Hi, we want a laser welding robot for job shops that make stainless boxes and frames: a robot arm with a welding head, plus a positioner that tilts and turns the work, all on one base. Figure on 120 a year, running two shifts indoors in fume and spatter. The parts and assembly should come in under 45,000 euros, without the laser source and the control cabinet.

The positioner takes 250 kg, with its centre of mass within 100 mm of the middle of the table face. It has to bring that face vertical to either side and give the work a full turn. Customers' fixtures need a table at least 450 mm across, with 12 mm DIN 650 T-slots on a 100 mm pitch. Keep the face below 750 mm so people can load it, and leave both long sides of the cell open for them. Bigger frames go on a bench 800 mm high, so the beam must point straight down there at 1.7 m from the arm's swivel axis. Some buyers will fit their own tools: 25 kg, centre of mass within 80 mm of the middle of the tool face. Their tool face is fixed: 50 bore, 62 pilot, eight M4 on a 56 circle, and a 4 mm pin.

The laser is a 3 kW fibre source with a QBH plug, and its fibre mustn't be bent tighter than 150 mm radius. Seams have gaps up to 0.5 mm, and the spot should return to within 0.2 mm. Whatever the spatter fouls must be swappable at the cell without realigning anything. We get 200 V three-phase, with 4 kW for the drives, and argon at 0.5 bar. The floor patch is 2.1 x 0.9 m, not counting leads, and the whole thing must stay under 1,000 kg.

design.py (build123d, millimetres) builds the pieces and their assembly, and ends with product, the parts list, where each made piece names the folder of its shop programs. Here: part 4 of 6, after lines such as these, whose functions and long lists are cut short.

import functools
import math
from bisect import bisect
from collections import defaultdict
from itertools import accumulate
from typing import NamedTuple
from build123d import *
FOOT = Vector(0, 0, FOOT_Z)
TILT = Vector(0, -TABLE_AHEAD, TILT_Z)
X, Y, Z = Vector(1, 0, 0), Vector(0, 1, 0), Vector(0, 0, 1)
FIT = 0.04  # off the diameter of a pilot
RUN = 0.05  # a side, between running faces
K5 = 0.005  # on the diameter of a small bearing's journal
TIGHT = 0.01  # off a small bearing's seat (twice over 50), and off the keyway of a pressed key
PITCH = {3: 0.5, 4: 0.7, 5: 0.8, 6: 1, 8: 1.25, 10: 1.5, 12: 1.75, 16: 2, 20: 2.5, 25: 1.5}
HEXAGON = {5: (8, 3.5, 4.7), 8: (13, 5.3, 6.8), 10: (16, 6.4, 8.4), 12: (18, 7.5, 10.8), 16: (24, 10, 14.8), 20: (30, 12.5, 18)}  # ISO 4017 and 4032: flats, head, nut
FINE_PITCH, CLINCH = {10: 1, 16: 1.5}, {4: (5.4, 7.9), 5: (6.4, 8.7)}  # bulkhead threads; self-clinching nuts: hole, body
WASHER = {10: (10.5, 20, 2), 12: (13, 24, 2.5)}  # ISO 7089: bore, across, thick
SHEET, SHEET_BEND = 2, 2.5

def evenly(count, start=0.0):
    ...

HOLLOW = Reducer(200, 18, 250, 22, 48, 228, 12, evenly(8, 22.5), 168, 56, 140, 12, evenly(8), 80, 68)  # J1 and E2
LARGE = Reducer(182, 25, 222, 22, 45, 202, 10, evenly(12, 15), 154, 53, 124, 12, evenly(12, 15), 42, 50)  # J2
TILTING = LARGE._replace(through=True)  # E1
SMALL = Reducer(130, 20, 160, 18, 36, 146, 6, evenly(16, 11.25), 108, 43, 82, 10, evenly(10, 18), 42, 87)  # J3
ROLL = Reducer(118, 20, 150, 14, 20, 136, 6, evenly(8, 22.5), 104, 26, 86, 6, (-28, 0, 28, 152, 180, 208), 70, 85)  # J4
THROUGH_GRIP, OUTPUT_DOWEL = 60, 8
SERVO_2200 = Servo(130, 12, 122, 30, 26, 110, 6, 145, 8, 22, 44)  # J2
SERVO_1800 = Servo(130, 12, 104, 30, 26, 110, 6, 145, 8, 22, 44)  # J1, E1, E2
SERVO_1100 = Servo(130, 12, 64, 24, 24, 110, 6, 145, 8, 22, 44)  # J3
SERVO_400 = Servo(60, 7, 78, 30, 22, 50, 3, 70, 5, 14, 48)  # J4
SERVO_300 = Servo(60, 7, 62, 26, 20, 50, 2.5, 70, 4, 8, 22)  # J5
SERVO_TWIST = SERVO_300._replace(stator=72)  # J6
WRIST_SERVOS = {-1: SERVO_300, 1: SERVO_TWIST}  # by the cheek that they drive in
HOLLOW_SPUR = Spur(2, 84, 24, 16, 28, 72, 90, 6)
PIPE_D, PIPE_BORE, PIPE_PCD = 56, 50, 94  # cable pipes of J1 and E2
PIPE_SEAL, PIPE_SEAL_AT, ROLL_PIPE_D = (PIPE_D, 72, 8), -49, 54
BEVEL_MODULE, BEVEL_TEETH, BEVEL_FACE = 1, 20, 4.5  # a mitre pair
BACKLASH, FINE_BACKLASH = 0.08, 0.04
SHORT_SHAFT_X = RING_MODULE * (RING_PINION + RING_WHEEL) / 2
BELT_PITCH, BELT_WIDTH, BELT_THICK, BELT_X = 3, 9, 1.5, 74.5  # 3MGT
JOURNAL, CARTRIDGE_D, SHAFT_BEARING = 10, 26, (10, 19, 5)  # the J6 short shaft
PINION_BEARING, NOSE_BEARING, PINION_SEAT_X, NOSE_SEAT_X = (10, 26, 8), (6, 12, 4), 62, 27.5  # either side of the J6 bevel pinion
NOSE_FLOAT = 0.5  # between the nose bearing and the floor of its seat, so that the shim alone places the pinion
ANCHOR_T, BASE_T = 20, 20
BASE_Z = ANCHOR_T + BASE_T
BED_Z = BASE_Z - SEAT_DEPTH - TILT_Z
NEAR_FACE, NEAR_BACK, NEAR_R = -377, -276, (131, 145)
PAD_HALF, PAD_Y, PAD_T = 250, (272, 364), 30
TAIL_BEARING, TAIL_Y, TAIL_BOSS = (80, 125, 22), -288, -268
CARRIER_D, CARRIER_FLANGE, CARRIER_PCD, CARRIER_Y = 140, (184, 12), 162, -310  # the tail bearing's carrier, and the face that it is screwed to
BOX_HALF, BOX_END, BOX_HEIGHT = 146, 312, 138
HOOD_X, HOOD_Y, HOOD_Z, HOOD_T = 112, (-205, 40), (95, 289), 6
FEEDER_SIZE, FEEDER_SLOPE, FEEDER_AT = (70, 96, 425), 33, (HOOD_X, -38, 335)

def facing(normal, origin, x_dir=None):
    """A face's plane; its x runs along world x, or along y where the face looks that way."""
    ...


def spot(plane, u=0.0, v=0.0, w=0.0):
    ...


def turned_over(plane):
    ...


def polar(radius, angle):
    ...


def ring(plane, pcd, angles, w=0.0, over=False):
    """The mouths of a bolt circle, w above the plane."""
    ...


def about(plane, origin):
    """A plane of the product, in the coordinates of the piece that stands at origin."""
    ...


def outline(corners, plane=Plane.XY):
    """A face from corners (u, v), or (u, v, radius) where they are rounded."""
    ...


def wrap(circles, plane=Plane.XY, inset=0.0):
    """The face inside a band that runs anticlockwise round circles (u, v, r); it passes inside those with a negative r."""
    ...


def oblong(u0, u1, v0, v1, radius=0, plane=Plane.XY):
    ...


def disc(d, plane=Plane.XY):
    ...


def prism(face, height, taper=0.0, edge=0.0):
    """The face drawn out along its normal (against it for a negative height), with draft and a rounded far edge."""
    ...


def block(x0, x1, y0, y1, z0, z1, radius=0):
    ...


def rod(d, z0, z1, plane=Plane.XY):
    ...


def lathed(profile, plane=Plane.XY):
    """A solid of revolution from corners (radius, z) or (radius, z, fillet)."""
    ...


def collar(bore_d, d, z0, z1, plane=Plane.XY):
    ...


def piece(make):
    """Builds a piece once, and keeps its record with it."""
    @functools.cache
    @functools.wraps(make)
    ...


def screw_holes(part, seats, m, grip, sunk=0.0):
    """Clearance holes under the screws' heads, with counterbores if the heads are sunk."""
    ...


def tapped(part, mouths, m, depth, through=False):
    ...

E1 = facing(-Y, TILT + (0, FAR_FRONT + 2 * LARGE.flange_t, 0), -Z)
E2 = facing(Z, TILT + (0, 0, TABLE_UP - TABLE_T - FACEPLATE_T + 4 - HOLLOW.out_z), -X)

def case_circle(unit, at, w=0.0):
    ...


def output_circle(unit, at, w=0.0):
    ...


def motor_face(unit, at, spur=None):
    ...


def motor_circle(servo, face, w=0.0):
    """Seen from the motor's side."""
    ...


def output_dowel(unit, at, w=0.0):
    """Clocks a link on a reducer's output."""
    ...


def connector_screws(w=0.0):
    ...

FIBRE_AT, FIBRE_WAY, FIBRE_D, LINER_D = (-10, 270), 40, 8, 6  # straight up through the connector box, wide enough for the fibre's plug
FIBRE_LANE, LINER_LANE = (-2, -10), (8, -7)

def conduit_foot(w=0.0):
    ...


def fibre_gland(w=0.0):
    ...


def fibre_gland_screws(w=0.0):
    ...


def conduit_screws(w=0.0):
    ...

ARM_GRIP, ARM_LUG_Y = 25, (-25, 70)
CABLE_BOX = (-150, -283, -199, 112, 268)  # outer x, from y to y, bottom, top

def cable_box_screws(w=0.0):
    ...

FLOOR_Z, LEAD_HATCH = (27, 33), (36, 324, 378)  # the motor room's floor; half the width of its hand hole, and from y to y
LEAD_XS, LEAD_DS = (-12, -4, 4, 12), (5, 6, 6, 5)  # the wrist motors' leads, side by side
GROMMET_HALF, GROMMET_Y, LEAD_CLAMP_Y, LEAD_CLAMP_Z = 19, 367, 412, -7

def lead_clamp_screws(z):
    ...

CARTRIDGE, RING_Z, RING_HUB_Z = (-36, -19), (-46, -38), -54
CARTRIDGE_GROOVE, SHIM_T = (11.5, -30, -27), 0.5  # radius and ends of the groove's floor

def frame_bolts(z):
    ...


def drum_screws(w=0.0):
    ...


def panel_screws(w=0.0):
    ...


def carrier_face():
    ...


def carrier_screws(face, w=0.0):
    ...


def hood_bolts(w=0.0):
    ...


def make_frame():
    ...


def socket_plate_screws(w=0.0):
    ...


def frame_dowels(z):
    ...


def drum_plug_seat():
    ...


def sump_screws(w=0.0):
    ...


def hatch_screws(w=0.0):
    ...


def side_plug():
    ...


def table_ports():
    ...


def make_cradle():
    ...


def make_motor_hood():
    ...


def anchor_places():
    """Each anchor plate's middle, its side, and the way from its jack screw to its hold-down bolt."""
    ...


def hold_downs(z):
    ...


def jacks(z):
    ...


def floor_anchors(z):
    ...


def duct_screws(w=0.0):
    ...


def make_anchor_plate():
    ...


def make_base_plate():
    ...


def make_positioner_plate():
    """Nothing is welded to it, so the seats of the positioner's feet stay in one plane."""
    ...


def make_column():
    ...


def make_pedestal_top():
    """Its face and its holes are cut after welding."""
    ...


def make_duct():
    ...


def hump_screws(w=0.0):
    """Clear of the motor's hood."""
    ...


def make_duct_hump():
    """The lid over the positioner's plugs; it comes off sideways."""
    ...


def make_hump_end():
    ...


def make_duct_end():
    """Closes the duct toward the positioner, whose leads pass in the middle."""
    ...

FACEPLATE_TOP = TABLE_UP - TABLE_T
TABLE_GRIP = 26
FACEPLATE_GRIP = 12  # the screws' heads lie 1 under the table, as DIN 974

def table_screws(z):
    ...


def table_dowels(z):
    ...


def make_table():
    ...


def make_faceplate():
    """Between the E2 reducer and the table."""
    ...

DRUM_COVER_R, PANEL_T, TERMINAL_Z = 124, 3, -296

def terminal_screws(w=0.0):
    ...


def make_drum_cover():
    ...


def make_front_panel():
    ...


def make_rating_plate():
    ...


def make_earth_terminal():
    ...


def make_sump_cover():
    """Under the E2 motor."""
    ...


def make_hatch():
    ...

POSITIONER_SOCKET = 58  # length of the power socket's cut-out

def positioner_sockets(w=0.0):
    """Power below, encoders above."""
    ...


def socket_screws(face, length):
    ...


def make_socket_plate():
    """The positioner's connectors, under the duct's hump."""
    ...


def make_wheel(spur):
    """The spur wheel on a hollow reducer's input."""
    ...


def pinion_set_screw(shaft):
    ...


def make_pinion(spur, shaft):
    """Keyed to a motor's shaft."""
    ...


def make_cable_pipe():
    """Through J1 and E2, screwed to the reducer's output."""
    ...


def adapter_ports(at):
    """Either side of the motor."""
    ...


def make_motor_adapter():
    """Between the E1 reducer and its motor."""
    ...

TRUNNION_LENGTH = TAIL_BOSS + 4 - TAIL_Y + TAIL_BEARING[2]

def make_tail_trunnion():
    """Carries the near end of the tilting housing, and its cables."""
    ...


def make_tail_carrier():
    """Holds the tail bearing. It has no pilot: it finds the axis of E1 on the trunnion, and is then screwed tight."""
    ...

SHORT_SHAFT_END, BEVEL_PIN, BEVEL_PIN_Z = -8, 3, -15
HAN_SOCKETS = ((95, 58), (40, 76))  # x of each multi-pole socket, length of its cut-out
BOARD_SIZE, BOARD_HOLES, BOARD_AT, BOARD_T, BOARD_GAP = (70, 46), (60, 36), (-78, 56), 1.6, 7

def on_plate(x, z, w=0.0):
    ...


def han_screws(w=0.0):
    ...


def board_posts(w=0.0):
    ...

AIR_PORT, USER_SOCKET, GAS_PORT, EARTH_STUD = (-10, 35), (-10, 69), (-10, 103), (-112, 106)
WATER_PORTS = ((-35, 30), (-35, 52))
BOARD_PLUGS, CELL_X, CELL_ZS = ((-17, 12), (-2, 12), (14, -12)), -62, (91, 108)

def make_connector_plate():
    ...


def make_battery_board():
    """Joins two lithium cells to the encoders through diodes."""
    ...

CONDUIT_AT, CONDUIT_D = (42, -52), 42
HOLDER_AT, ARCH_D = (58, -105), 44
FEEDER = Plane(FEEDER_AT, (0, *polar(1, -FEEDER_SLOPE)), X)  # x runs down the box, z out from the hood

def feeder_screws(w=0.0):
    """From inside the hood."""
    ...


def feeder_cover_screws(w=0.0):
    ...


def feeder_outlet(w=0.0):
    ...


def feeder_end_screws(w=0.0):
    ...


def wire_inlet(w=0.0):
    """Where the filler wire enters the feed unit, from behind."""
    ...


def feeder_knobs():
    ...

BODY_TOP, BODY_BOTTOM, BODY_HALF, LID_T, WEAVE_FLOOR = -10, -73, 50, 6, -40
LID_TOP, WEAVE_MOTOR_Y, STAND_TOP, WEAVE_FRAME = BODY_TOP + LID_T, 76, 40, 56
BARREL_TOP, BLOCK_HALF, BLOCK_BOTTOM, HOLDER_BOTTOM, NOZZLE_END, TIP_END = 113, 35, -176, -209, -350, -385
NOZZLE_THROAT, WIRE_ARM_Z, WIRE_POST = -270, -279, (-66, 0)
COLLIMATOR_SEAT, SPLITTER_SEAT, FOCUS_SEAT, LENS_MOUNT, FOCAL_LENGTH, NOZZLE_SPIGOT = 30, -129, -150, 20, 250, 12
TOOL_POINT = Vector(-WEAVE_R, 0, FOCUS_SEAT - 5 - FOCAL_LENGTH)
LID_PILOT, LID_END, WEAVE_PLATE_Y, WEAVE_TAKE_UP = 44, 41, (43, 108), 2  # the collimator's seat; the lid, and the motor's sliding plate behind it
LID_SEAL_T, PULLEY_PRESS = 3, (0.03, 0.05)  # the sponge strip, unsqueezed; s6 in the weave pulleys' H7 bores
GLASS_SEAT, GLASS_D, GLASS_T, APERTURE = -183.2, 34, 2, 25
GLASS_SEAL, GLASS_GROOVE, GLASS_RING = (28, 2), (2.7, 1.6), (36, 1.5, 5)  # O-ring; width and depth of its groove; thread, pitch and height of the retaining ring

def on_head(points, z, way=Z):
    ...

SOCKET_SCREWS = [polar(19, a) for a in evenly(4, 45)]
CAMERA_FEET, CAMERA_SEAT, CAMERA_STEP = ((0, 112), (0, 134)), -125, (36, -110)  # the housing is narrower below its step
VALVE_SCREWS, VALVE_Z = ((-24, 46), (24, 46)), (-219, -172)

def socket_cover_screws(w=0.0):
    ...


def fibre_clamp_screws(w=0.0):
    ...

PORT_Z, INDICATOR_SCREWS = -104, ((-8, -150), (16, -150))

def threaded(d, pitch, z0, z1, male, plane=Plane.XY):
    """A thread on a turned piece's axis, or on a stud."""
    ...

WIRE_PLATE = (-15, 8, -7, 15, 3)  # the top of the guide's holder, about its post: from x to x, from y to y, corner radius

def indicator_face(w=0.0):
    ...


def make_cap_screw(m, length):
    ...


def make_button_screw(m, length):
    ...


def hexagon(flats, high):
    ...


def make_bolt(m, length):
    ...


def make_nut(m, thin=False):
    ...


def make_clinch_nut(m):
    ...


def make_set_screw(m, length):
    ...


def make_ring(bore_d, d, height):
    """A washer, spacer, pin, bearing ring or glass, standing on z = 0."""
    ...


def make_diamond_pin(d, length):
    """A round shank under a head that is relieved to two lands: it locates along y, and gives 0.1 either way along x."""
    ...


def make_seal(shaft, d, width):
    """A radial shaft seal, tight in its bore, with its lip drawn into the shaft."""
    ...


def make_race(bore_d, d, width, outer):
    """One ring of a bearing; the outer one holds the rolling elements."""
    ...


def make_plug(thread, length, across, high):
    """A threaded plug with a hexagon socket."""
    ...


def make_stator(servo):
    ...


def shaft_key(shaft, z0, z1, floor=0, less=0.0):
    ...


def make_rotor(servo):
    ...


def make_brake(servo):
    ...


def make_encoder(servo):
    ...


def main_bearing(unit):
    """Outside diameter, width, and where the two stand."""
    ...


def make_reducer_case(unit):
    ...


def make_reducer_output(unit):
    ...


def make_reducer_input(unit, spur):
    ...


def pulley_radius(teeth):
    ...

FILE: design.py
@piece
def make_plain_pulley(teeth, bore_d, guiding):
    """3MGT with a plain bore, to be pressed on; the belt runs from z = 0. Only a guiding one has an upper flange."""
    r, seat, top = pulley_radius(teeth), bore_d / 2, BELT_WIDTH + 1
    upper = [(r, top - 0.8), (r + 2.5, top - 0.8), (r + 2.5, top)] if guiding else [(r, top)]
    with BuildPart() as part:
        add(lathed([(seat, -1), (r + 2.5, -1), (r + 2.5, -0.2), (r, -0.2), *upper, (seat, top)]))
        add([rod(1.8, 0, BELT_WIDTH if guiding else top, m) for m in ring(Plane.XY, 2 * r - 0.6, evenly(teeth))], mode=Mode.SUBTRACT)
    return part.part


@piece
def make_belt(distance, first_r, second_r, width, thick):
    wheels = [(0, 0, first_r), (distance, 0, second_r)]
    with BuildPart() as part:
        extrude(wrap(wheels, inset=-thick), width)
        extrude(wrap(wheels), width, mode=Mode.SUBTRACT)
    return part.part


def bevel_teeth():
    """A mitre gear's teeth on their root cone; the apex is the origin, and the gear stands along +z. The spiral teeth are drawn straight."""
    m, face, teeth = BEVEL_MODULE, BEVEL_FACE, BEVEL_TEETH
    cone, slant = math.pi / 4, m * teeth / math.sqrt(2)
    along, up = Vector(math.sin(cone), 0, math.cos(cone)), Vector(math.cos(cone), 0, -math.sin(cone))
    pitch_half, virtual = m * math.pi / 4 - FINE_BACKLASH / 2, m * teeth / 2 / math.cos(cone)
    half = lambda h: pitch_half * (1 + h / virtual) - h * math.tan(math.radians(20)) - h * h / (2 * virtual * math.sin(math.radians(20)))
    tip, root, small = m, -1.2 * m, 1 - face / slant
    foot = max(root, -0.6 * m)
    flank = [(root - 0.3, half(foot)), (foot, half(foot)), (0, half(0)), (tip / 2, half(tip / 2)), (tip, half(tip))]
    corners = [along * slant + up * h + Y * w for h, w in flank + [(h, -w) for h, w in flank[::-1]]]
    tooth = Solid.make_loft([Wire.make_polygon([p * f for p in corners]) for f in (1, small)], ruled=True)
    heel, back = along * slant + up * root, along * slant + up * (root - 0.8)
    toe = heel * (small + 0.01)
    hub = lathed([(0, toe.Z), (toe.X, toe.Z), (heel.X * 0.99, heel.Z * 0.99), (back.X - 0.1, back.Z), (0, back.Z)])
    return [hub, *(tooth.rotate(Axis.Z, a) for a in evenly(teeth))], back.Z


PINION_KEY = (BELT_X - 1 - SHORT_SHAFT_X, BELT_X + BELT_WIDTH - SHORT_SHAFT_X)


@piece
def make_bevel_pinion():
    """Its nose crosses the wheel to a second bearing."""
    teeth, back = bevel_teeth()
    shoulder, nose = PINION_SEAT_X - SHORT_SHAFT_X, NOSE_SEAT_X - SHORT_SHAFT_X
    with BuildPart() as part:
        add(teeth)
        add([rod(NOSE_BEARING[0] + K5, nose + NOSE_FLOAT, 0), rod(7.4, nose + NOSE_FLOAT + NOSE_BEARING[2], back), rod(12.6, back - 0.3, shoulder - SHIM_T), rod(PINION_BEARING[0] + K5, back, shoulder + PINION_BEARING[2]),
             rod(PINION_BEARING[0] - 0.02, shoulder, BELT_X + BELT_WIDTH + 1 - SHORT_SHAFT_X)])
        add(shaft_key(10, *PINION_KEY, 3.2, TIGHT), mode=Mode.SUBTRACT)
    return part.part


@piece
def make_pinion_key():
    with BuildPart() as part:
        add(shaft_key(10, *PINION_KEY, 3.2))
    return part.part


@piece
def make_bevel_wheel():
    teeth, back = bevel_teeth()
    with BuildPart() as part:
        add(teeth)
        add(rod(16, back - 0.5, -CARTRIDGE[1] - SHIM_T))
        add([rod(JOURNAL + 0.02, 0, 20), rod(BEVEL_PIN, -10, 10, facing(X, (0, 0, -BEVEL_PIN_Z)))], mode=Mode.SUBTRACT)
    return part.part


# ---------------------------------------------------------------- bought: sockets, fittings and the head's optics
@piece
def make_multipole_socket(length):
    with BuildPart() as part:
        extrude(oblong(-21.5, 21.5, -length / 2 - 13, length / 2 + 13, 4), 4)
        extrude(oblong(-17, 17, -length / 2, length / 2, 4), 27)
        extrude(oblong(-14, 14, 3 - length / 2, length / 2 - 3, 2), -20)
        extrude(oblong(-14.5, 14.5, 2.5 - length / 2, length / 2 - 2.5, 2, Plane.XY.offset(27)), -16, mode=Mode.SUBTRACT)
        add([rod(2.5, 10, 22, spot(Plane.XY, u, v)) for u in (-7, 0, 7) for v in range(8 - length // 2, length // 2 - 6, 9)])
        screw_holes(part, socket_screws(Plane.XY.offset(4), length), 4, 4)
    return part.part


@piece
def make_fitting(thread, length, flats, d, high, bore_d):
    """A gland or hose fitting whose thread goes into a wall at z = 0."""
    with BuildPart() as part:
        add([rod(thread, -length, 0), hexagon(flats, 5), prism(disc(d), high, edge=0.8)])
        add(rod(bore_d, -length, high), mode=Mode.SUBTRACT)
    return part.part


@piece
def make_round_socket(m, pins):
    """pins: diameter, circle and count of each ring of them."""
    with BuildPart() as part:
        add([rod(m, -m / 2 - 4, 0), hexagon(m + 8, 5), prism(disc(m + 6), 22, edge=0.8)])
        add(rod(m + 1, 10, 22), mode=Mode.SUBTRACT)
        add([rod(d, 10, 19, pin) for d, pcd, count in pins for pin in ring(Plane.XY, pcd, evenly(count))])
    return part.part


@piece
def make_gland(hole, wall, d, high, bore_d):
    """A conduit fitting or grommet that snaps into a hole."""
    with BuildPart() as part:
        add(lathed([(bore_d / 2, -wall - 4), (hole / 2 - 1, -wall - 4), (hole / 2 + 0.6, -wall), (hole / 2 - 0.1, -wall), (hole / 2 - 0.1, 0), (d / 2, 0), (d / 2, 0.4 * high, 1),
                    (d / 2 - 2, 0.45 * high), (d / 2 - 2, high, 1), (bore_d / 2, high)]))
    return part.part


@piece
def make_conduit_foot():
    spigot = FIBRE_WAY / 2 - 0.2
    with BuildPart() as part:
        extrude(oblong(-42, 42, -10, 10, 8), 5)
        add(lathed([(0, -10), (spigot, -10), (spigot, 0), (27, 0), (27, 34, 3), (0, 34)]))
        add([rod(FIBRE_WAY - 4, -10, 8), rod(CONDUIT_D, 8, 34)], mode=Mode.SUBTRACT)
        screw_holes(part, [about(m, conduit_foot().origin) for m in conduit_screws(5)], 5, 5)
    return part.part


@piece
def make_fibre_gland():
    """Its halves close round the fibre and the wire's conduit once these are laid; drawn as one body."""
    with BuildPart() as part:
        extrude(oblong(-42, 42, -25, 25, 8, fibre_gland()), 8)
        add([rod(FIBRE_WAY - 0.4, -6, 0, fibre_gland()), prism(disc(FIBRE_WAY + 4, fibre_gland()), 20, edge=2)])
        add([rod(d, -30, 10, facing(Z, Vector(FIBRE_AT) + lane)) for d, lane in ((FIBRE_D, FIBRE_LANE), (LINER_D, LINER_LANE))], mode=Mode.SUBTRACT)
        screw_holes(part, fibre_gland_screws(8), 5, 8)
    return part.part


@piece
def make_lead_grommet():
    """Slit to each of its holes, it slides into the lead cover's notch."""
    half, front, rear, top = GROMMET_HALF, GROMMET_Y - 8, LEAD_HATCH[2], FLOOR_Z[0]
    with BuildPart() as part:
        add([block(-half - 3, half + 3, front - 3, rear + 6, top - SHEET - 2, top - SHEET, 4), block(-half, half, front, rear + 6, top - SHEET, top, 4), block(-half - 3, half + 3, front - 3, rear, top, top + 2, 4)])
        add([rod(d, 0, 2 * top, facing(Z, (x, GROMMET_Y, 0))) for x, d in zip(LEAD_XS, LEAD_DS)], mode=Mode.SUBTRACT)
    return part.part


@piece
def make_lead_clamp():
    """Grips the four leads on the axis of J4, so that their twist stays in the roll pipe. Its halves are drawn as one body."""
    with BuildPart() as part:
        add(block(-27, 27, LEAD_CLAMP_Y - 8, LEAD_CLAMP_Y + 8, LEAD_CLAMP_Z, FLOOR_Z[0], 3))
        add([rod(d, -10, 10, facing(Y, (x, LEAD_CLAMP_Y, 0))) for x, d in zip(LEAD_XS, LEAD_DS)], mode=Mode.SUBTRACT)
        screw_holes(part, lead_clamp_screws(LEAD_CLAMP_Z), 4, FLOOR_Z[0] - LEAD_CLAMP_Z)
    return part.part


@piece
def make_knob(d):
    with BuildPart() as part:
        add([rod(8, -10, 0), rod(16, 0, 10), prism(disc(d, Plane.XY.offset(8)), 16, edge=4)])
        add([rod(0.28 * d, 0, 30, m) for m in ring(Plane.XY, 1.12 * d, evenly(6))], mode=Mode.SUBTRACT)
    return part.part


@piece
def make_arch_holder():
    with BuildPart() as part:
        extrude(oblong(-28, 28, -44, 44, 14), 5)
        add(lathed([(0, -HOOD_T - 2), (ARCH_D / 2 + 1.7, -HOOD_T - 2), (ARCH_D / 2 + 1.7, 0), (27, 0), (25, 26), (32, 38, 10), (32, 62, 12), (25, 72), (0, 72)]))
        add(rod(ARCH_D, -20, 80), mode=Mode.SUBTRACT)
        screw_holes(part, [spot(Plane.XY, 0, j * 37, 5) for j in (-1, 1)], 5, 5)
    return part.part


@piece
def make_sleeve_holder():
    """Takes the two lower screws of the cable box's lid."""
    lid, middle = CABLE_BOX[0] - SHEET, facing(Z, (-180, -241, CABLE_BOX[3] + 11))
    with BuildPart() as part:
        add([block(lid - 5, lid, -280, -202, CABLE_BOX[3] + 3, CABLE_BOX[3] + 22), rod(50, -8, 22, middle)])
        add(rod(44, -10, 30, middle), mode=Mode.SUBTRACT)
        screw_holes(part, cable_box_screws(SHEET + 5)[::2], 5, 5)
    return part.part


@piece
def make_harness_connector():
    """The plugs behind the gland are drawn as one body."""
    with BuildPart() as part:
        add(lathed([(0, -74), (9, -74), (9, -56), (11, -52), (11, -14), (12.5, -13), (12.5, 0), (20, 0), (20, 17, 2), (0, 17)]))
    return part.part


EYE = 38


@piece
def make_strap(d):
    """A strap, drawn 1 into the soft sleeve; its eye carries the wire liner on the +x side."""
    with BuildPart() as part:
        add(collar(d - 2, d + 2, -3, 3))
        add(collar(EYE - 7, EYE, -5, 5, spot(Plane.XY, (d + EYE) / 2)))
    return part.part


@piece
def make_wire_feeder():
    width, depth, _ = FEEDER_SIZE
    with BuildPart() as part:
        add(prism(oblong(SHEET, 280, SHEET + 0.5 - depth / 2, depth / 2 - SHEET - 0.5, 0, FEEDER.offset(SHEET + 4)), width - 2 * SHEET - 4, edge=3))
        add(prism(oblong(20, 280, SHEET + 0.5 - depth / 2, depth / 2 - SHEET - 0.5, 0, FEEDER.offset(SHEET)), 5))
        add([prism(oblong(270, 400, -16, 16, 4, FEEDER.offset(44)), width - SHEET - 44), rod(40, 280, 345, Plane(FEEDER.from_local_coords((0, 0, 24)), FEEDER.y_dir, FEEDER.x_dir))])
        tapped(part, feeder_screws(-SHEET), 6, 14)
        tapped(part, feeder_cover_screws(-SHEET) + feeder_end_screws(-SHEET), 5, 10)
        tapped(part, [feeder_knobs()[0].offset(-SHEET), feeder_knobs()[1].offset(-SHEET - 0.5)], 8, 11)
        tapped(part, [feeder_outlet(-SHEET)], 12, 14)
        tapped(part, [wire_inlet()], 10, 11)
    return part.part


@piece
def make_fibre_socket():
    """A water-cooled QBH receiver with the fibre's plug in it."""
    with BuildPart() as part:
        add([rod(24 - FIT, BARREL_TOP - 6, BARREL_TOP), rod(50, BARREL_TOP, BARREL_TOP + 5), rod(28, BARREL_TOP, 222), rod(20, 222, 250)])
        add([block(-36, 36, -31, -17, BARREL_TOP + 6, 218), block(-10, 10, -20, 0, BARREL_TOP + 18, 218)])
        add(rod(14, BARREL_TOP - 6, COLLIMATOR_SEAT + 95), mode=Mode.SUBTRACT)  # the fibre ends in the collimating lens's focus
        screw_holes(part, on_head(SOCKET_SCREWS, BARREL_TOP + 5), 4, 5)
        add([rod(8, 0, 110, m) for m in on_head(SOCKET_SCREWS, BARREL_TOP + 5)], mode=Mode.SUBTRACT)
        tapped(part, socket_cover_screws(), 4, 8)
    return part.part


@piece
def make_fibre_clamp():
    """Grips the fibre's armour above its plug, and takes the arch's pull to the cover. Its halves are drawn as one body."""
    with BuildPart() as part:
        add([block(-12, 12, -38, -32, 187, 230), block(-12, 12, -38, 0, 226, 244), rod(28, 226, 244)])
        add(rod(20, 220, 250), mode=Mode.SUBTRACT)
        tapped(part, fibre_clamp_screws(), 4, 6, through=True)
    return part.part


@piece
def make_lens(d):
    """In its mount, which hangs from z = 0."""
    r = d / 2 - 3
    with BuildPart() as part:
        add([collar(2 * r, d - FIT, -LENS_MOUNT, 0), lathed([(0, -9), (r / 2, -9, 2 * d), (r + 1, -7.5), (r + 1, -2), (0, -2)])])
    return part.part


@piece
def make_lid_seal():
    """Shuts the gap between the weave's lid and plate, wherever the belt's tension leaves the plate."""
    with BuildPart() as part:
        add(block(1 - BODY_HALF, BODY_HALF - 1, LID_END, LID_END + LID_SEAL_T, BODY_TOP, LID_TOP))
    return part.part


@piece
def make_retaining_ring():
    """Hangs from z = 0, with two slots for its key."""
    thread, _, high = GLASS_RING
    with BuildPart() as part:
        add(lathed([(APERTURE / 2 + 1, -high), (GLASS_D / 2, -high), (GLASS_D / 2, 0.5 - high), (thread / 2, 0.5 - high), (thread / 2, 0), (APERTURE / 2 + 1, 0)]))
        add(block(-thread / 2 + 1.5, thread / 2 - 1.5, -1, 1, -1, 0), mode=Mode.SUBTRACT)
    return part.part


@piece
def make_splitter():
    """Passes the laser down, and turns the seam's light through the window in its cell toward the camera."""
    with BuildPart() as part:
        add(collar(32, 42 - FIT, 0, 50))
        add(prism(disc(60, facing((0, -1, 1), (0, 0, 25))), 2) & rod(34, 0, 50))
        add(rod(22, 12, 30, facing(Y, (0, 0, 25))), mode=Mode.SUBTRACT)
    return part.part


@piece
def make_camera():
    with BuildPart() as part:
        add([block(-14.5, 14.5, 85, 142, PORT_Z - 15, PORT_Z + 15, 1), rod(26, 48, 85, facing(Y, (0, 0, PORT_Z)))])
        tapped(part, on_head(CAMERA_FEET, PORT_Z - 15, -Z), 3, 5)
    return part.part


INDICATOR_TILT, INDICATOR_SWING, INDICATOR_REACH = 25, 5, 345  # off the beam, which clears the nozzle's tip by 1.3; round from the front; from its top to the tool point
INDICATOR_WAY = Z.rotate(Axis.X, INDICATOR_TILT).rotate(Axis.Z, INDICATOR_SWING)
INDICATOR_AIM = facing(-INDICATOR_WAY, TOOL_POINT + INDICATOR_WAY * INDICATOR_REACH, X.rotate(Axis.Z, INDICATOR_SWING))


@piece
def make_indicator():
    """The height indicator: a line laser on a swivel arm, aimed at the tool point."""
    foot, (lamp, swivel, nose) = Vector(-60, -50, -130), (INDICATOR_AIM.offset(w).origin for w in (14, 46, 76))
    with BuildPart() as part:
        add(block(-72, -48, -54, -44, -160, -100, 2))
        add([prism(oblong(-14, 14, -13, 13, 3, INDICATOR_AIM.offset(22)), 44), rod(23, 0, 30, INDICATOR_AIM), rod(18, 60, 86, INDICATOR_AIM), rod(22, 0, 24, facing(-Y, lamp))])
        add([rod(16, 3, (swivel - foot).length, Plane(foot, z_dir=swivel - foot)), rod(12, 0, 50, Plane(nose, z_dir=(0.6, 1, 0.45)))])
        tapped(part, [turned_over(spot(indicator_face(), -12, v)) for v in (-20, 20)], 4, 7)
    return part.part


WIRE_PIVOT, WIRE_SWING = facing(-Y, (-69, 0, -295)), 60
WIRE_MOUTH, WIRE_TIP = Vector(*WIRE_POST, -303), TOOL_POINT + (-22, 0, 16)  # swung in: under the holder's bore, and aimed at the tool point


@piece
def make_wire_holder():
    """A hollow M8 stud over a cheek with the swivel's clamp bolt and its stop pin."""
    post = facing(Z, (*WIRE_POST, WIRE_ARM_Z))
    with BuildPart() as part:
        add([rod(8, 0, 20, post), prism(oblong(*WIRE_PLATE, post), -3), prism(oblong(-11, 10, -11, 15, 2, WIRE_PIVOT.offset(-10)), -4.5)])
        add([rod(6, -10, -3, WIRE_PIVOT), rod(9, -4, -2, WIRE_PIVOT), rod(3, -10, -6, spot(WIRE_PIVOT, 0, 8))])
        add(rod(3, -5, 20, post), mode=Mode.SUBTRACT)
        threaded(8, PITCH[8], 6, 20, True, post)
    return part.part


@piece
def make_wire_guide():
    """The copper swivel and its bent tube, swung in."""
    tube, plate = Edge.make_tangent_arc(WIRE_MOUTH, -Z, WIRE_TIP), WIRE_PIVOT.offset(-10)
    ends = [spot(plate, *polar(8, 90 + a)) for a in (0, WIRE_SWING)]
    slot = collar(12.9, 19.1, 0, 4.2, plate) & prism(outline([(0, 0), polar(14, 90), polar(14, 90 + WIRE_SWING)], plate), 4.2)
    with BuildPart() as part:
        extrude(wrap([(0, 0, 12), (3, -20, 8)], plate), 6)
        add([block(-76, -57, -9, 9, -326, WIRE_MOUTH.Z, 3), rod(9, -16, -8, facing(Y, (WIRE_POST[0], 0, -315))), Solid.sweep(disc(6, Plane(WIRE_MOUTH, z_dir=-Z)), tube)])
        add(Solid.sweep(disc(1.6, Plane(WIRE_MOUTH, z_dir=-Z)), tube), mode=Mode.SUBTRACT)
        add([rod(6 + 2 * RUN, -1, 7, plate), slot, *(rod(3.04, 0, 4.2, end) for end in ends)], mode=Mode.SUBTRACT)
    return part.part


@piece
def make_liner_nut():
    with BuildPart() as part:
        add([hexagon(14, 8), prism(disc(12), 24, edge=1.5)])
        add(rod(3, 0, 24), mode=Mode.SUBTRACT)
        tapped(part, [turned_over(Plane.XY)], 8, 12)
    return part.part


VALVE_PORTS = [facing(Y, (x, 58, z)) for x, z in ((0, -200), (-16, -208), (16, -200))]  # gas in, gas out, the coil's lead


@piece
def make_valve_block():
    with BuildPart() as part:
        add([block(-30, 30, 40, 52, *VALVE_Z, 2), *(rod(9, -8, 0, port) for port in VALVE_PORTS)])
        screw_holes(part, on_head(VALVE_SCREWS, VALVE_Z[0], -Z), 4, VALVE_Z[1] - VALVE_Z[0])
    return part.part


@piece
def make_cell():
    with BuildPart() as part:
        add([block(-14, 14, -8, 8, 0, 6), rod(14.5, -25, 25, facing(X, (0, 0, 9)))])
    return part.part


# ---------------------------------------------------------------- the parts list, filled in the order of assembly
RED, BLACK, DUCT_GREY = "#c41e25 paint", "#1d1d20 paint", "#2b2b30 paint"
IRON, CAST_ALU, ALU, PLATE, SHEET_STEEL, GEAR_STEEL = "cast iron", "aluminium A356", "aluminium 6061-T6", "mild steel S235", "steel DC01", "case-hardening steel 16MnCr5"  # A356 comes from the foundry as T6
PIECES, SHAPES, PLACES, BODIES = {}, {}, defaultdict(list), defaultdict(list)
JOINS, JOINTS, COUPLES, DRIVES, CABLES, STEPS = [], [], [], [], [], [[]]


def threads_of(make, sizes):
    make(*sizes)
    found = []
    for f in make.records[sizes].features:
        if f.kind in ("tap", "thread"):
            found.append({"male": f.more.get("male", False), "d": f.d, "pitch": f.more.get("pitch") or PITCH[f.d], "from": f.plane.origin, "to": f.plane.offset(-f.depth).origin})
    return found


def listed(name, make, sizes, entry, stud=None):
    """stud: diameter, length and, if it is fine, pitch of a thread that points down from z = 0."""
    if name not in PIECES:
        threads = threads_of(make, sizes) + ([{"male": True, "d": stud[0], "pitch": stud[2] if stud[2:] else PITCH[stud[0]], "from": [0, 0, 0], "to": [0, 0, -stud[1]]}] if stud else [])
        PIECES[name], SHAPES[name] = {**entry, **({"threads": threads} if threads else {})}, (make, sizes)
    return name


def made(name, make, material, finish, *sizes):
    return listed(name, make, sizes, {"folder": name.lower().replace(" ", "_"), "material": material, "finish": finish})


def bought(name, sold_as, make, *sizes, finish="steel", material="steel", grams=None, stud=None):
    return listed(name, make, sizes, {"bought": sold_as, "finish": finish, "material": material, **({"grams": grams} if grams else {})}, stud)


def standard(name, sold_as, make, *sizes, finish="blackened steel"):
    return listed(name, make, sizes, {"bought": sold_as, "finish": finish})


def place(name, where, body):
    """One copy at a point or on a plane; gives its name."""
    PLACES[name].append(Location(where))
    BODIES[body].append(copy := f"{name}-{len(PLACES[name])}")
    return copy


def step(copies, way, travel):
    STEPS[-1].append({"put": list(copies), "from": list(Vector(way)), "travel": travel})


def put(name, where, body, way, travel=60):
    step([copy := place(name, where, body)], way, travel)
    return copy


def put_each(name, planes, body, travel):
    """Copies that each come in along their own z."""
    ways = defaultdict(list)
    for plane in planes:
        ways[tuple(round(c, 6) for c in plane.z_dir)].append(place(name, plane, body))
    for way, copies in ways.items():
        step(copies, way, travel)
    return [c for copies in ways.values() for c in copies]


def begin():
    STEPS.append([])


def finish_group(name):
    steps = STEPS.pop()
    STEPS[-1].append({"group": name, "steps": steps})
    return f"@{name}"


def standing(planes, origin):
    return [about(p, -Vector(origin)) for p in planes]


def cap_screw(m, length):
    return standard(f"Screw M{m}x{length}", f"ISO4762 M{m}x{length}", make_cap_screw, m, length)


def screws(m, length, seats, body, origin=(0, 0, 0), travel=0):
    return put_each(cap_screw(m, length), standing(seats, origin), body, travel or length + 2)


def step_along(copy, *moves):
    """For what comes in round corners; the moves lead from its place outward."""
    STEPS[-1].append({"put": [copy], "path": [list(Vector(m)) for m in moves]})
    return copy


def put_along(name, where, body, *moves):
    return step_along(place(name, where, body), *moves)


def buttons(m, length, seats, body, origin=(0, 0, 0), finish="zinc steel", travel=0):
    name = standard(f"Button screw M{m}x{length}", f"ISO7380 M{m}x{length}", make_button_screw, m, length, finish=finish)
    return put_each(name, standing(seats, origin), body, travel or length + 2)


def set_screw(m, length, top, body, travel=0):
    return put(standard(f"Set screw M{m}x{length}", f"ISO4026 M{m}x{length}", make_set_screw, m, length), top, body, top.z_dir, travel or length + 4)


def clinch_nuts(m, seats, body, origin, into):
    """seats: on the sheet's far face."""
    join(put_each(standard(f"Clinch nut M{m}", f"CLINCH M{m}", make_clinch_nut, m, finish="zinc steel"), standing(map(turned_over, seats), origin), body, 5), into, "press")


def bulkhead(name, m, seats, origin):
    """Fittings through a plate, with their lock nuts behind it."""
    put_each(name, standing(seats, origin), "base", 20)
    nut = standard(f"Lock nut M{m}", f"ISO4035 M{m}x{FINE_PITCH[m]}", make_nut, m, True, finish="zinc steel")
    put_each(nut, standing([turned_over(s.offset(-PANEL_T)) for s in seats], origin), "base", 14)


def grease_plugs(ports, body, origin=(0, 0, 0)):
    plug = bought("Grease plug", "sealing plug M8x8 with hexagon socket, coated with sealant", make_set_screw, 8, 8, finish="zinc steel", stud=(8, 8))
    put_each(plug, standing([p.offset(-0.5) for p in ports], origin), body, 10)


def dowels(d, length, feet, body, into, origin=(0, 0, 0)):
    pins = put_each(standard(f"Dowel {d}x{length}", f"ISO2338 {d}x{length}", make_ring, 0, d, length, finish="steel"), standing(feet, origin), body, length)
    join(pins, into, "press")


def diamond_pin(d, length, foot, other, body, into):
    """The second of two close fits; its lands stand across the line to the other."""
    toward = other - foot.origin
    where = Plane(foot.origin, toward - foot.z_dir * toward.dot(foot.z_dir), foot.z_dir)
    name = bought(f"Diamond pin {d}x{length}", f"diamond locating pin {d} x {length}, hardened, shank p6", make_diamond_pin, d, length)
    join(put(name, where, body, foot.z_dir, length), into, "press")


def locating_pins(d, length, feet, body, into, origin=(0, 0, 0)):
    """A round dowel and a diamond pin."""
    first, second = standing(feet, origin)
    dowels(d, length, [first], body, into)
    diamond_pin(d, length, second, first.origin, body, into)


def join(copies, to, how):
    JOINS.extend([c, to, how] for c in ([copies] if isinstance(copies, str) else copies))


def bearing(name, sold_as, sizes, where, inner_body, outer_body, way, grams, travel=30):
    """Rings of ball and roller bearings that are joined by "press" have transition fits; the outer rings of tail, nose and pivot bearing float, and those of the short shaft slide into their cartridge. Their housings are drawn at the nominal size."""
    rings = [place(bought(f"{name} {part}", sold_as, make_race, *sizes, outer, grams=round(grams * share, 1)), where, body)
             for part, outer, share, body in (("inner ring", False, 0.35, inner_body), ("outer ring", True, 0.65, outer_body))]
    step(rings, way, travel)
    return rings


def seal(sizes, where, body, into, travel=15, from_inside=False):
    """where: the floor of its seat. Its lip points to the grease, so one that is pressed in from inside the gear case goes in back first."""
    name = bought("Shaft seal {}x{}".format(*sizes), "radial shaft seal {}x{}x{} NBR".format(*sizes), make_seal, *sizes, finish="black rubber", material="rubber NBR")
    join(put(name, turned_over(where.offset(sizes[2])) if from_inside else where, body, where.z_dir, travel), into, "press")


def hinge(name, on, moves, at, axis, span=None, **more):
    JOINTS.append({"name": name, "type": "hinge", "on": on, "moves": moves, "at": at, "axis": axis, **({"range": span} if span else {}), **more})


def drive(joint, motor, rated, peak, speed, **more):
    DRIVES.append({"joint": joint, "by": motor[:2], "rated": rated, "peak": peak, "speed": speed, "brake": True, **more})


# The motors are wound for a robot's speeds: they give their rated torque to their rated power, and less from there to the top speed, which is for free moves.
# At the drives' top speeds they turn 4500 (J1), 4170 (J2), 5260 (J3), 5770 (J4), 5600 (J5), 5060 (J6), 3000 (E1) and 3370 rpm (E2).
SERVOS = {SERVO_2200: ("Motor 2200 W", "2200 W, 14 N m, 23 A, to 4500 rpm", 10000), SERVO_1800: ("Motor 1800 W", "1800 W, 11.5 N m, 20 A, to 5000 rpm", 8600),
          SERVO_1100: ("Motor 1100 W", "1100 W, 5.4 N m, 11 A, to 5500 rpm", 6200), SERVO_400: ("Motor 400 W", "400 W, 1.27 N m, 2.8 A, to 6000 rpm", 1700),
          SERVO_300: ("Motor 300 W", "300 W, 0.95 N m, 2.4 A, to 6000 rpm", 1300), SERVO_TWIST: ("Twist motor", "400 W, 1.27 N m, 2.8 A, to 6000 rpm, short shaft", 1550)}
UNITS = {HOLLOW: ("Hollow reducer", "hollow cycloidal reducer 1176 N m, 36.75:1, main bearing for a moment of 3920 N m", 19500),
         LARGE: ("Large reducer", "cycloidal reducer 1379 N m, 119:1", 13900), TILTING: ("Tilt reducer", "cycloidal reducer 1379 N m, 119:1, through-bolt output", 13900),
         SMALL: ("Small reducer", "cycloidal reducer 567 N m, 119:1", 6300), ROLL: ("Roll reducer", "hollow strain wave reducer 76 N m, 50:1", 3200)}
MOTOR_FACES = {}


def servo(axis, size, face, body, turn=0.0, travel=60):
    """A servo motor on its mounting face, the rotor turned by turn; gives stator, rotor, brake and encoder."""
    name, rating, grams = SERVOS[size]
    sold_as = f"AC servo motor 200 V {rating}, with 24 V brake and absolute encoder" + ("" if size in WRIST_SERVOS.values() else ", oil seal at the shaft")  # all but the wrist's stand in grease
    parts = (("stator", make_stator, 0.55, "black paint"), ("rotor", make_rotor, 0.24, "steel"), ("brake", make_brake, 0.17, "black paint"), ("encoder", make_encoder, 0.04, "#6d6f73 plastic"))
    copies = [place(bought(f"{name} {part}", sold_as, make, size, finish=finish, grams=round(grams * share)),
                    Location(face) * Rot(0, 0, turn * (part == "rotor")), f"{axis} rotor" if part == "rotor" else body) for part, make, share, finish in parts]
    step(copies, -face.z_dir, travel)
    hinge(f"{axis} rotor", body, f"{axis} rotor", face.origin, face.z_dir)
    MOTOR_FACES[axis] = (size, face)
    return copies

def servo_screws(size, face, body, travel=0):
    screws(size.screw, {8: 25, 5: 16}[size.screw], motor_circle(size, face, size.flange), body, travel=travel)


def reducer(unit, at, case_body, output_body, input_body, way, spur=None, travel=80):
    """Gives case, output and input. The faces of case, output and motor go on with liquid gasket, their screws with threadlocker."""
    name, sold_as, grams = UNITS[unit]
    race, width, stations = main_bearing(unit)
    part = lambda word, share, make, *sizes, **look: bought(f"{name} {word}", sold_as, make, *sizes, grams=round(grams * share), **look)
    copies = [place(part("case", 0.34, make_reducer_case, unit, finish="blackened steel"), at, case_body), place(part("output", 0.56, make_reducer_output, unit), at, output_body),
              place(part("input", 0.06, make_reducer_input, unit, spur), at, input_body),
              *(place(part("main bearing", 0.02, make_ring, unit.out_d + 0.06, race, width), at.offset(z), case_body) for z in stations),
              place(part("seal", 0.002, make_seal, unit.out_d, race, 5, finish="black rubber", material="rubber NBR"), at.offset(unit.front - 5), case_body)]
    step(copies, way, travel)
    return copies


def arm_reducer(axis, unit, at, case_body, travel):
    """The reducer of J2 or J3. The pin that clocks the lower arm is pressed in on the bench, with the back of the output on the anvil."""
    begin()
    parts = reducer(unit, at, case_body, "lower arm", f"{axis} rotor", at.z_dir)
    diamond_pin(OUTPUT_DOWEL, 20, *output_dowel(unit, at, -10), at.origin, "lower arm", parts[1])
    step([finish_group(f"{axis} reducer")], at.z_dir, travel)
    return parts


def bolt_arm(unit, at, length):
    """Screws 12.9 on hardened washers. At their least preload (48 kN for M12, 33 for M10) they hold 5350 N m at J2 and 2030 at J3, by friction alone."""
    m = unit.out_m
    washer = standard(f"Hard washer M{m}", f"ISO7089 M{m}", make_ring, *WASHER[m])
    put_each(washer, output_circle(unit, at, ARM_GRIP), "lower arm", 30)
    screws(m, length, output_circle(unit, at, ARM_GRIP + WASHER[m][2]), "lower arm")


def geared_unit(axis, unit, spur, at, case_body, output_body, ratio):
    """A hollow reducer with its spur wheel, built aside; gives the group and the wheel."""
    begin()
    _, output, shaft, *_ = reducer(unit, at, case_body, output_body, f"{axis} wheel", at.z_dir, spur)
    seat = turned_over(at.offset(-spur.at))
    wheel = put(made("Centre wheel" if unit == HOLLOW else "Roll wheel", make_wheel, GEAR_STEEL, "steel", spur), seat, f"{axis} wheel", seat.z_dir)
    screws(spur.screw, 16, ring(seat, spur.pcd, evenly(6), 9 if unit == HOLLOW else spur.width), f"{axis} wheel")
    if unit == HOLLOW:
        put(made("Cable pipe", make_cable_pipe, PLATE, "zinc steel"), at, output_body, at.z_dir, 150)
        screws(5, 16, ring(at, PIPE_PCD, evenly(3, 22.5), unit.out_z), output_body)
    hinge(f"{axis} wheel", case_body, f"{axis} wheel", at.origin, at.z_dir)
    COUPLES.append({"follows": f"{axis} wheel", "drive": axis, "ratio": ratio, "between": [shaft, output], "unit": True})
    return finish_group(f"{axis} reducer"), wheel


def pinion_on(axis, size, unit, spur, at, wheel):
    turn = 180 / spur.pinion
    seat = Plane(Location(spot(at, spur.distance, 0, -spur.at - spur.width - 0.5)) * Rot(0, 0, turn))
    pinion = put(made("Centre pinion" if unit == HOLLOW else "Roll pinion", make_pinion, GEAR_STEEL, "steel", spur, size.shaft), seat, f"{axis} rotor", at.z_dir)
    set_screw(5, 6, Plane(Location(seat) * Location(pinion_set_screw(size.shaft).offset(-1))), f"{axis} rotor")
    COUPLES.append({"follows": f"{axis} rotor", "drive": f"{axis} wheel", "ratio": -spur.wheel / spur.pinion, "between": [pinion, wheel]})


def pinion_turn(spur):
    return 180 / spur.pinion - 90


def hollow_motor(axis, at, body, wheel):
    """The offset motor of J1 or E2 with its pinion."""
    face = motor_face(HOLLOW, at, HOLLOW_SPUR)
    begin()
    motor = servo(axis, SERVO_1800, face, body, pinion_turn(HOLLOW_SPUR))
    pinion_on(axis, SERVO_1800, HOLLOW, HOLLOW_SPUR, at, wheel)
    step([finish_group(f"{axis} motor")], -at.z_dir, 400)
    servo_screws(SERVO_1800, face, body, 210)
    return motor


def coaxial_motor(axis, size, unit, at, body, parts, ratio):
    face = motor_face(unit, at)
    motor = servo(axis, size, face, body, travel=250)
    servo_screws(size, face, body)
    COUPLES.append({"follows": f"{axis} rotor", "drive": axis, "ratio": ratio, "between": [parts[2], parts[1]], "unit": True})
    return motor


ORIGIN = Vector(0, 0, 0)


def build_base():
    plate = made("Anchor plate", make_anchor_plate, PLATE, BLACK)
    pads = [place(plate, Plane(c + Z * ANCHOR_T / 2, X * side, Z * side * end), "base") for c, side, end in anchor_places()]
    step(pads, Z, 30)
    studs = put_each(bought("Floor anchor", "wedge anchor M12, its part above the floor", make_set_screw, 12, 38, finish="zinc steel", stud=(12, 38)), floor_anchors(38), "base", 40)
    put_each(standard("Washer M12", "ISO7089 M12", make_ring, 13, 24, 2.5, finish="zinc steel"), floor_anchors(ANCHOR_T), "base", 30)
    put_each(standard("Nut M12", "ISO4032 M12", make_nut, 12, finish="zinc steel"), floor_anchors(ANCHOR_T + 2.5), "base", 25)
    begin()
    base = put(made("Base plate", make_base_plate, PLATE, BLACK), ORIGIN, "base", Z)
    column = put(made("Column", make_column, PLATE, BLACK), Z * BASE_Z, "base", Z)
    join([base, put(made("Pedestal top", make_pedestal_top, PLATE, BLACK), FOOT, "base", Z)], column, "weld")  # MAG fillets; the weldment is stress-relieved, then its top is machined
    step([finish_group("base")], Z, 60)
    put(made("Positioner plate", make_positioner_plate, PLATE, BLACK), ORIGIN, "base", Z)
    bolt = standard("Bolt M16x60", "ISO4017 M16x60", make_bolt, 16, 60)
    put_each(standard("Nut M16", "ISO4032 M16", make_nut, 16), jacks(BASE_Z), "base", 20)
    put_each(bolt, jacks(ANCHOR_T + 60), "base", 62)
    put_each(bought("Washer M16", "heavy washer DIN 7349, 17x40x6", make_ring, 17, 40, 6, finish="blackened steel"), hold_downs(BASE_Z), "base", 20)
    put_each(standard("Bolt M16x45", "ISO4017 M16x45", make_bolt, 16, 45), hold_downs(BASE_Z + 6), "base", 47)
    return pads + studs


def build_positioner():
    begin()
    put(made("Positioner frame", make_frame, IRON, RED), TILT, "base", Z)
    unit = reducer(TILTING, E1, "base", "cradle", "E1 rotor", Y, travel=160)
    begin()
    cradle = put(made("Tilting housing", make_cradle, IRON, RED), TILT, "cradle", Z)
    seal(PIPE_SEAL, E2.offset(PIPE_SEAL_AT - 8), "cradle", cradle, 110, from_inside=True)
    group, wheel = geared_unit("E2", HOLLOW, HOLLOW_SPUR, E2, "cradle", "table", 36.75)
    step([group], Z, 160)
    screws(12, 40, case_circle(HOLLOW, E2, HOLLOW.flange_t), "cradle")
    grease_plugs(table_ports(), "cradle", TILT)
    put_each(bought("Side plug", "sealing plug M16x12 with hexagon socket", make_set_screw, 16, 12, finish="brass", material="brass", stud=(16, 12)), standing([side_plug()], TILT), "cradle", 14)
    drive("E2", hollow_motor("E2", E2, "cradle", wheel), 980, 2400, 157)
    step_along(finish_group("tilting housing"), -5 * Y, 330 * Z)
    screws(12, 80, [turned_over(m) for m in output_circle(TILTING, E1, -THROUGH_GRIP)], "cradle", travel=200)  # 12.9; they hold 5350 N m
    put(made("Motor adapter", make_motor_adapter, ALU, "aluminium"), E1, "base", Y, 120)
    grease_plugs(adapter_ports(E1), "base")
    screws(10, 90, ring(E1, TILTING.case_pcd, TILTING.case_angles, -TILTING.motor, over=True), "base")
    carrier, tail = about(carrier_face(), -TILT), facing(-Y, TILT + (0, TAIL_BOSS + 4, 0))
    put(made("Tail carrier", make_tail_carrier, "steel C45", "steel"), carrier, "base", -Y, 120)
    begin()
    trunnion = put(made("Tail trunnion", make_tail_trunnion, "steel C45", "steel"), tail, "cradle", -Y)
    inner, _ = bearing("Tail bearing", "ball bearing 6016-2RS 80x125x22", TAIL_BEARING, facing(-Y, TILT + (0, TAIL_Y, 0)), "cradle", "base", Y, 850, 60)
    step([finish_group("tail")], -Y, 150)
    join(inner, trunnion, "press")  # the outer ring floats in its seat
    screws(8, 70, ring(tail, 60, evenly(6), TRUNNION_LENGTH + 10), "cradle")
    screws(8, 25, carrier_screws(carrier, CARRIER_FLANGE[1]), "base", travel=80)  # tightened last, once the housing swings freely; they hold 11 kN by friction, against 2.4
    drive("E1", coaxial_motor("E1", SERVO_1800, TILTING, E1, "base", unit, 119), 1160, 2700, 151)
    put(made("Sump cover", make_sump_cover, SHEET_STEEL, RED), TILT, "cradle", -Z, 20)
    buttons(5, 10, sump_screws(SHEET), "cradle", TILT)
    put(made("Hatch", make_hatch, SHEET_STEEL, RED), TILT, "cradle", X)
    buttons(5, 10, hatch_screws(PANEL_T), "cradle", TILT)
    faceplate = put(made("Faceplate", make_faceplate, PLATE, RED), TILT, "table", Z)
    screws(12, 35, output_circle(HOLLOW, E2, FACEPLATE_GRIP), "table")
    locating_pins(10, 20, table_dowels(FACEPLATE_TOP - 10), "table", faceplate, TILT)
    put(made("Table", make_table, PLATE, "steel"), TILT, "table", Z)
    put_each(standard("Bright screw M10x40", "ISO4762 M10x40", make_cap_screw, 10, 40, finish="zinc steel"), standing(table_screws(FACEPLATE_TOP + TABLE_GRIP), TILT), "table", 55)
    put(made("Motor hood", make_motor_hood, CAST_ALU, RED), TILT, "base", Y, 150)
    screws(6, 50, hood_bolts(40), "base", TILT, 150)
    put(made("Drum cover", make_drum_cover, SHEET_STEEL, RED), TILT, "base", -Y)
    begin()
    panel = put(made("Front panel", make_front_panel, SHEET_STEEL, RED), TILT, "base", -Y)
    clinch_nuts(5, terminal_screws(-PANEL_T), "base", TILT, panel)
    step([finish_group("front panel")], -Y, 60)
    buttons(6, 12, drum_screws(PANEL_T) + panel_screws(PANEL_T), "base", TILT)
    join(put(made("Rating plate", make_rating_plate, "stainless steel 304", "stainless steel"), TILT, "base", -Y), panel, "glue")
    put(made("Earth terminal", make_earth_terminal, "brass C360", "brass"), TILT, "base", -Y)
    buttons(5, 12, terminal_screws(6), "base", TILT)
    lug = facing(-Y, TILT + (0, NEAR_FACE - PANEL_T - 18, TERMINAL_Z))
    put("Washer M12", lug, "base", -Y)
    put(standard("Bolt M12x20", "ISO4017 M12x20", make_bolt, 12, 20, finish="zinc steel"), lug.offset(2.5), "base", -Y)
    put_each(bought("Drum plug", "screw plug DIN 908 M12", make_plug, 12, 10, 24, 5, finish="zinc steel", stud=(12, 10)), standing([drum_plug_seat()], TILT), "base", 20)
    begin()
    plate, (power, encoders) = put(made("Socket plate", make_socket_plate, SHEET_STEEL, RED), TILT, "base", Y), positioner_sockets(PANEL_T)
    clinch_nuts(4, socket_screws(power.offset(-PANEL_T), POSITIONER_SOCKET), "base", TILT, plate)
    put(multipole_socket("Positioner socket", "400 V, 6 poles 70 A, 4 poles 10 A and earth", POSITIONER_SOCKET), about(power, -TILT), "base", Y)
    screws(4, 10, socket_screws(power.offset(4), POSITIONER_SOCKET), "base", TILT)
    bulkhead(round_socket(), 16, [encoders], TILT)
    step([finish_group("sockets")], Y, 30)
    buttons(5, 10, socket_plate_screws(PANEL_T), "base", TILT)
    step_along(finish_group("positioner"), 2 * Z, -16 * Y, 100 * Z)
    dowels(12, 50, frame_dowels(BED_Z - 18), "base", "Positioner plate-1", TILT)
    screws(16, 45, frame_bolts(BED_Z + PAD_T - 2), "base", TILT)
    hinge("E1", "base", "cradle", TILT, -Y, [-90, 90])
    hinge("E2", "cradle", "table", TILT, Z, [-200, 200])


def round_socket():
    pins = ((1, 0, 1), (1, 6.5, 6), (1, 13, 12))
    return bought("Round socket", "circular socket with thread M16x1.5, 19 poles, 60 V 5 A", make_round_socket, 16, pins, finish="nickel", material="brass", grams=48, stud=(16, 12, FINE_PITCH[16]))


def multipole_socket(name, poles, length):
    return bought(name, f"rectangular bulkhead socket, {poles}", make_multipole_socket, length, finish="grey paint", material="aluminium", grams=2 * length + 60)


def build_duct():
    begin()
    duct = put(made("Duct", make_duct, SHEET_STEEL, DUCT_GREY), ORIGIN, "base", Z)
    join(put(made("Duct end", make_duct_end, SHEET_STEEL, DUCT_GREY), ORIGIN, "base", -Y), duct, "weld")  # TIG stitches
    clinch_nuts(5, hump_screws(-SHEET), "base", ORIGIN, duct)
    step_along(finish_group("duct"), 100 * Z, 800 * X)
    buttons(6, 10, duct_screws(SHEET), "base", finish="blackened steel")


def close_duct():
    """Once the positioner is plugged."""
    begin()
    hump = put(made("Duct hump", make_duct_hump, SHEET_STEEL, DUCT_GREY), ORIGIN, "base", Z)
    join(put(made("Hump end", make_hump_end, SHEET_STEEL, DUCT_GREY), ORIGIN, "base", Y), hump, "weld")  # TIG stitches
    step_along(finish_group("hump"), 5 * Z, 500 * X)
    buttons(5, 8, hump_screws(SHEET), "base", finish="blackened steel")


def build_connector_plate():
    begin()
    plate = put(made("Connector plate", make_connector_plate, SHEET_STEEL, RED), FOOT, "base", Y)
    clinch_nuts(4, han_screws(), "base", FOOT, plate)
    for (x, length), name, poles in zip(HAN_SOCKETS, ("Encoder socket", "Power socket"), ("40 poles, 10 A", "400 V, 6 poles 70 A, 3 poles 40 A, 21 poles 10 A and earth")):
        put(multipole_socket(name, poles, length), about(on_plate(x, BOX_HEIGHT / 2, PANEL_T), -FOOT), "base", Y)
    screws(4, 10, han_screws(PANEL_T + 4), "base", FOOT)
    fitting = lambda name, sold_as, m, *sizes, finish="nickel": bought(name, sold_as, make_fitting, m, *sizes, finish=finish, material="brass", stud=(m, sizes[0], FINE_PITCH[m]))
    bulkhead(round_socket(), 16, [on_plate(*USER_SOCKET, PANEL_T)], FOOT)
    bulkhead(fitting("Gas port", "bulkhead union M16x1.5 for 6 mm hose", 16, 12, 22, 18, 14, 6, finish="brass"), 16, [on_plate(*port, PANEL_T) for port in (GAS_PORT, AIR_PORT)], FOOT)
    bulkhead(fitting("Water port", "bulkhead union M10x1 for 6 mm hose", 10, 10, 14, 11, 14, 4), 10, [on_plate(*port, PANEL_T) for port in WATER_PORTS], FOOT)
    screws(5, 16, [on_plate(*EARTH_STUD, PANEL_T)], "base", FOOT)
    for w in (0, -HEXAGON[5][2]):  # the earth lead's lug lies between the two nuts
        put_each(standard("Nut M5", "ISO4032 M5", make_nut, 5, finish="zinc steel"), standing([turned_over(on_plate(*EARTH_STUD, w))], FOOT), "base", 15)
    put_each(bought("Spacer", f"spacer sleeve 3.2x6x{BOARD_GAP}", make_ring, 3.2, 6, BOARD_GAP, finish="brass", material="brass"), standing(board_posts(), FOOT), "base", 10)
    put(made("Battery board", make_battery_board, "FR4", "green"), about(turned_over(on_plate(*BOARD_AT, -BOARD_GAP)), -FOOT), "base", -Y)
    screws(3, 12, board_posts(-BOARD_GAP - BOARD_T), "base", FOOT)
    cells = put_each(bought("Lithium cell", "lithium cell ER14505 3.6 V with lead and plug, in its adhesive clip", make_cell, finish="purple plastic", material="steel", grams=22),
                     standing([turned_over(on_plate(CELL_X, z)) for z in CELL_ZS], FOOT), "base", 20)
    join(cells, plate, "glue")  # only the clip is stuck on, and the cell snaps out of it; both are one piece here
    step([finish_group("connector plate")], Y, 60)
    screws(5, 12, connector_screws(PANEL_T), "base", FOOT)
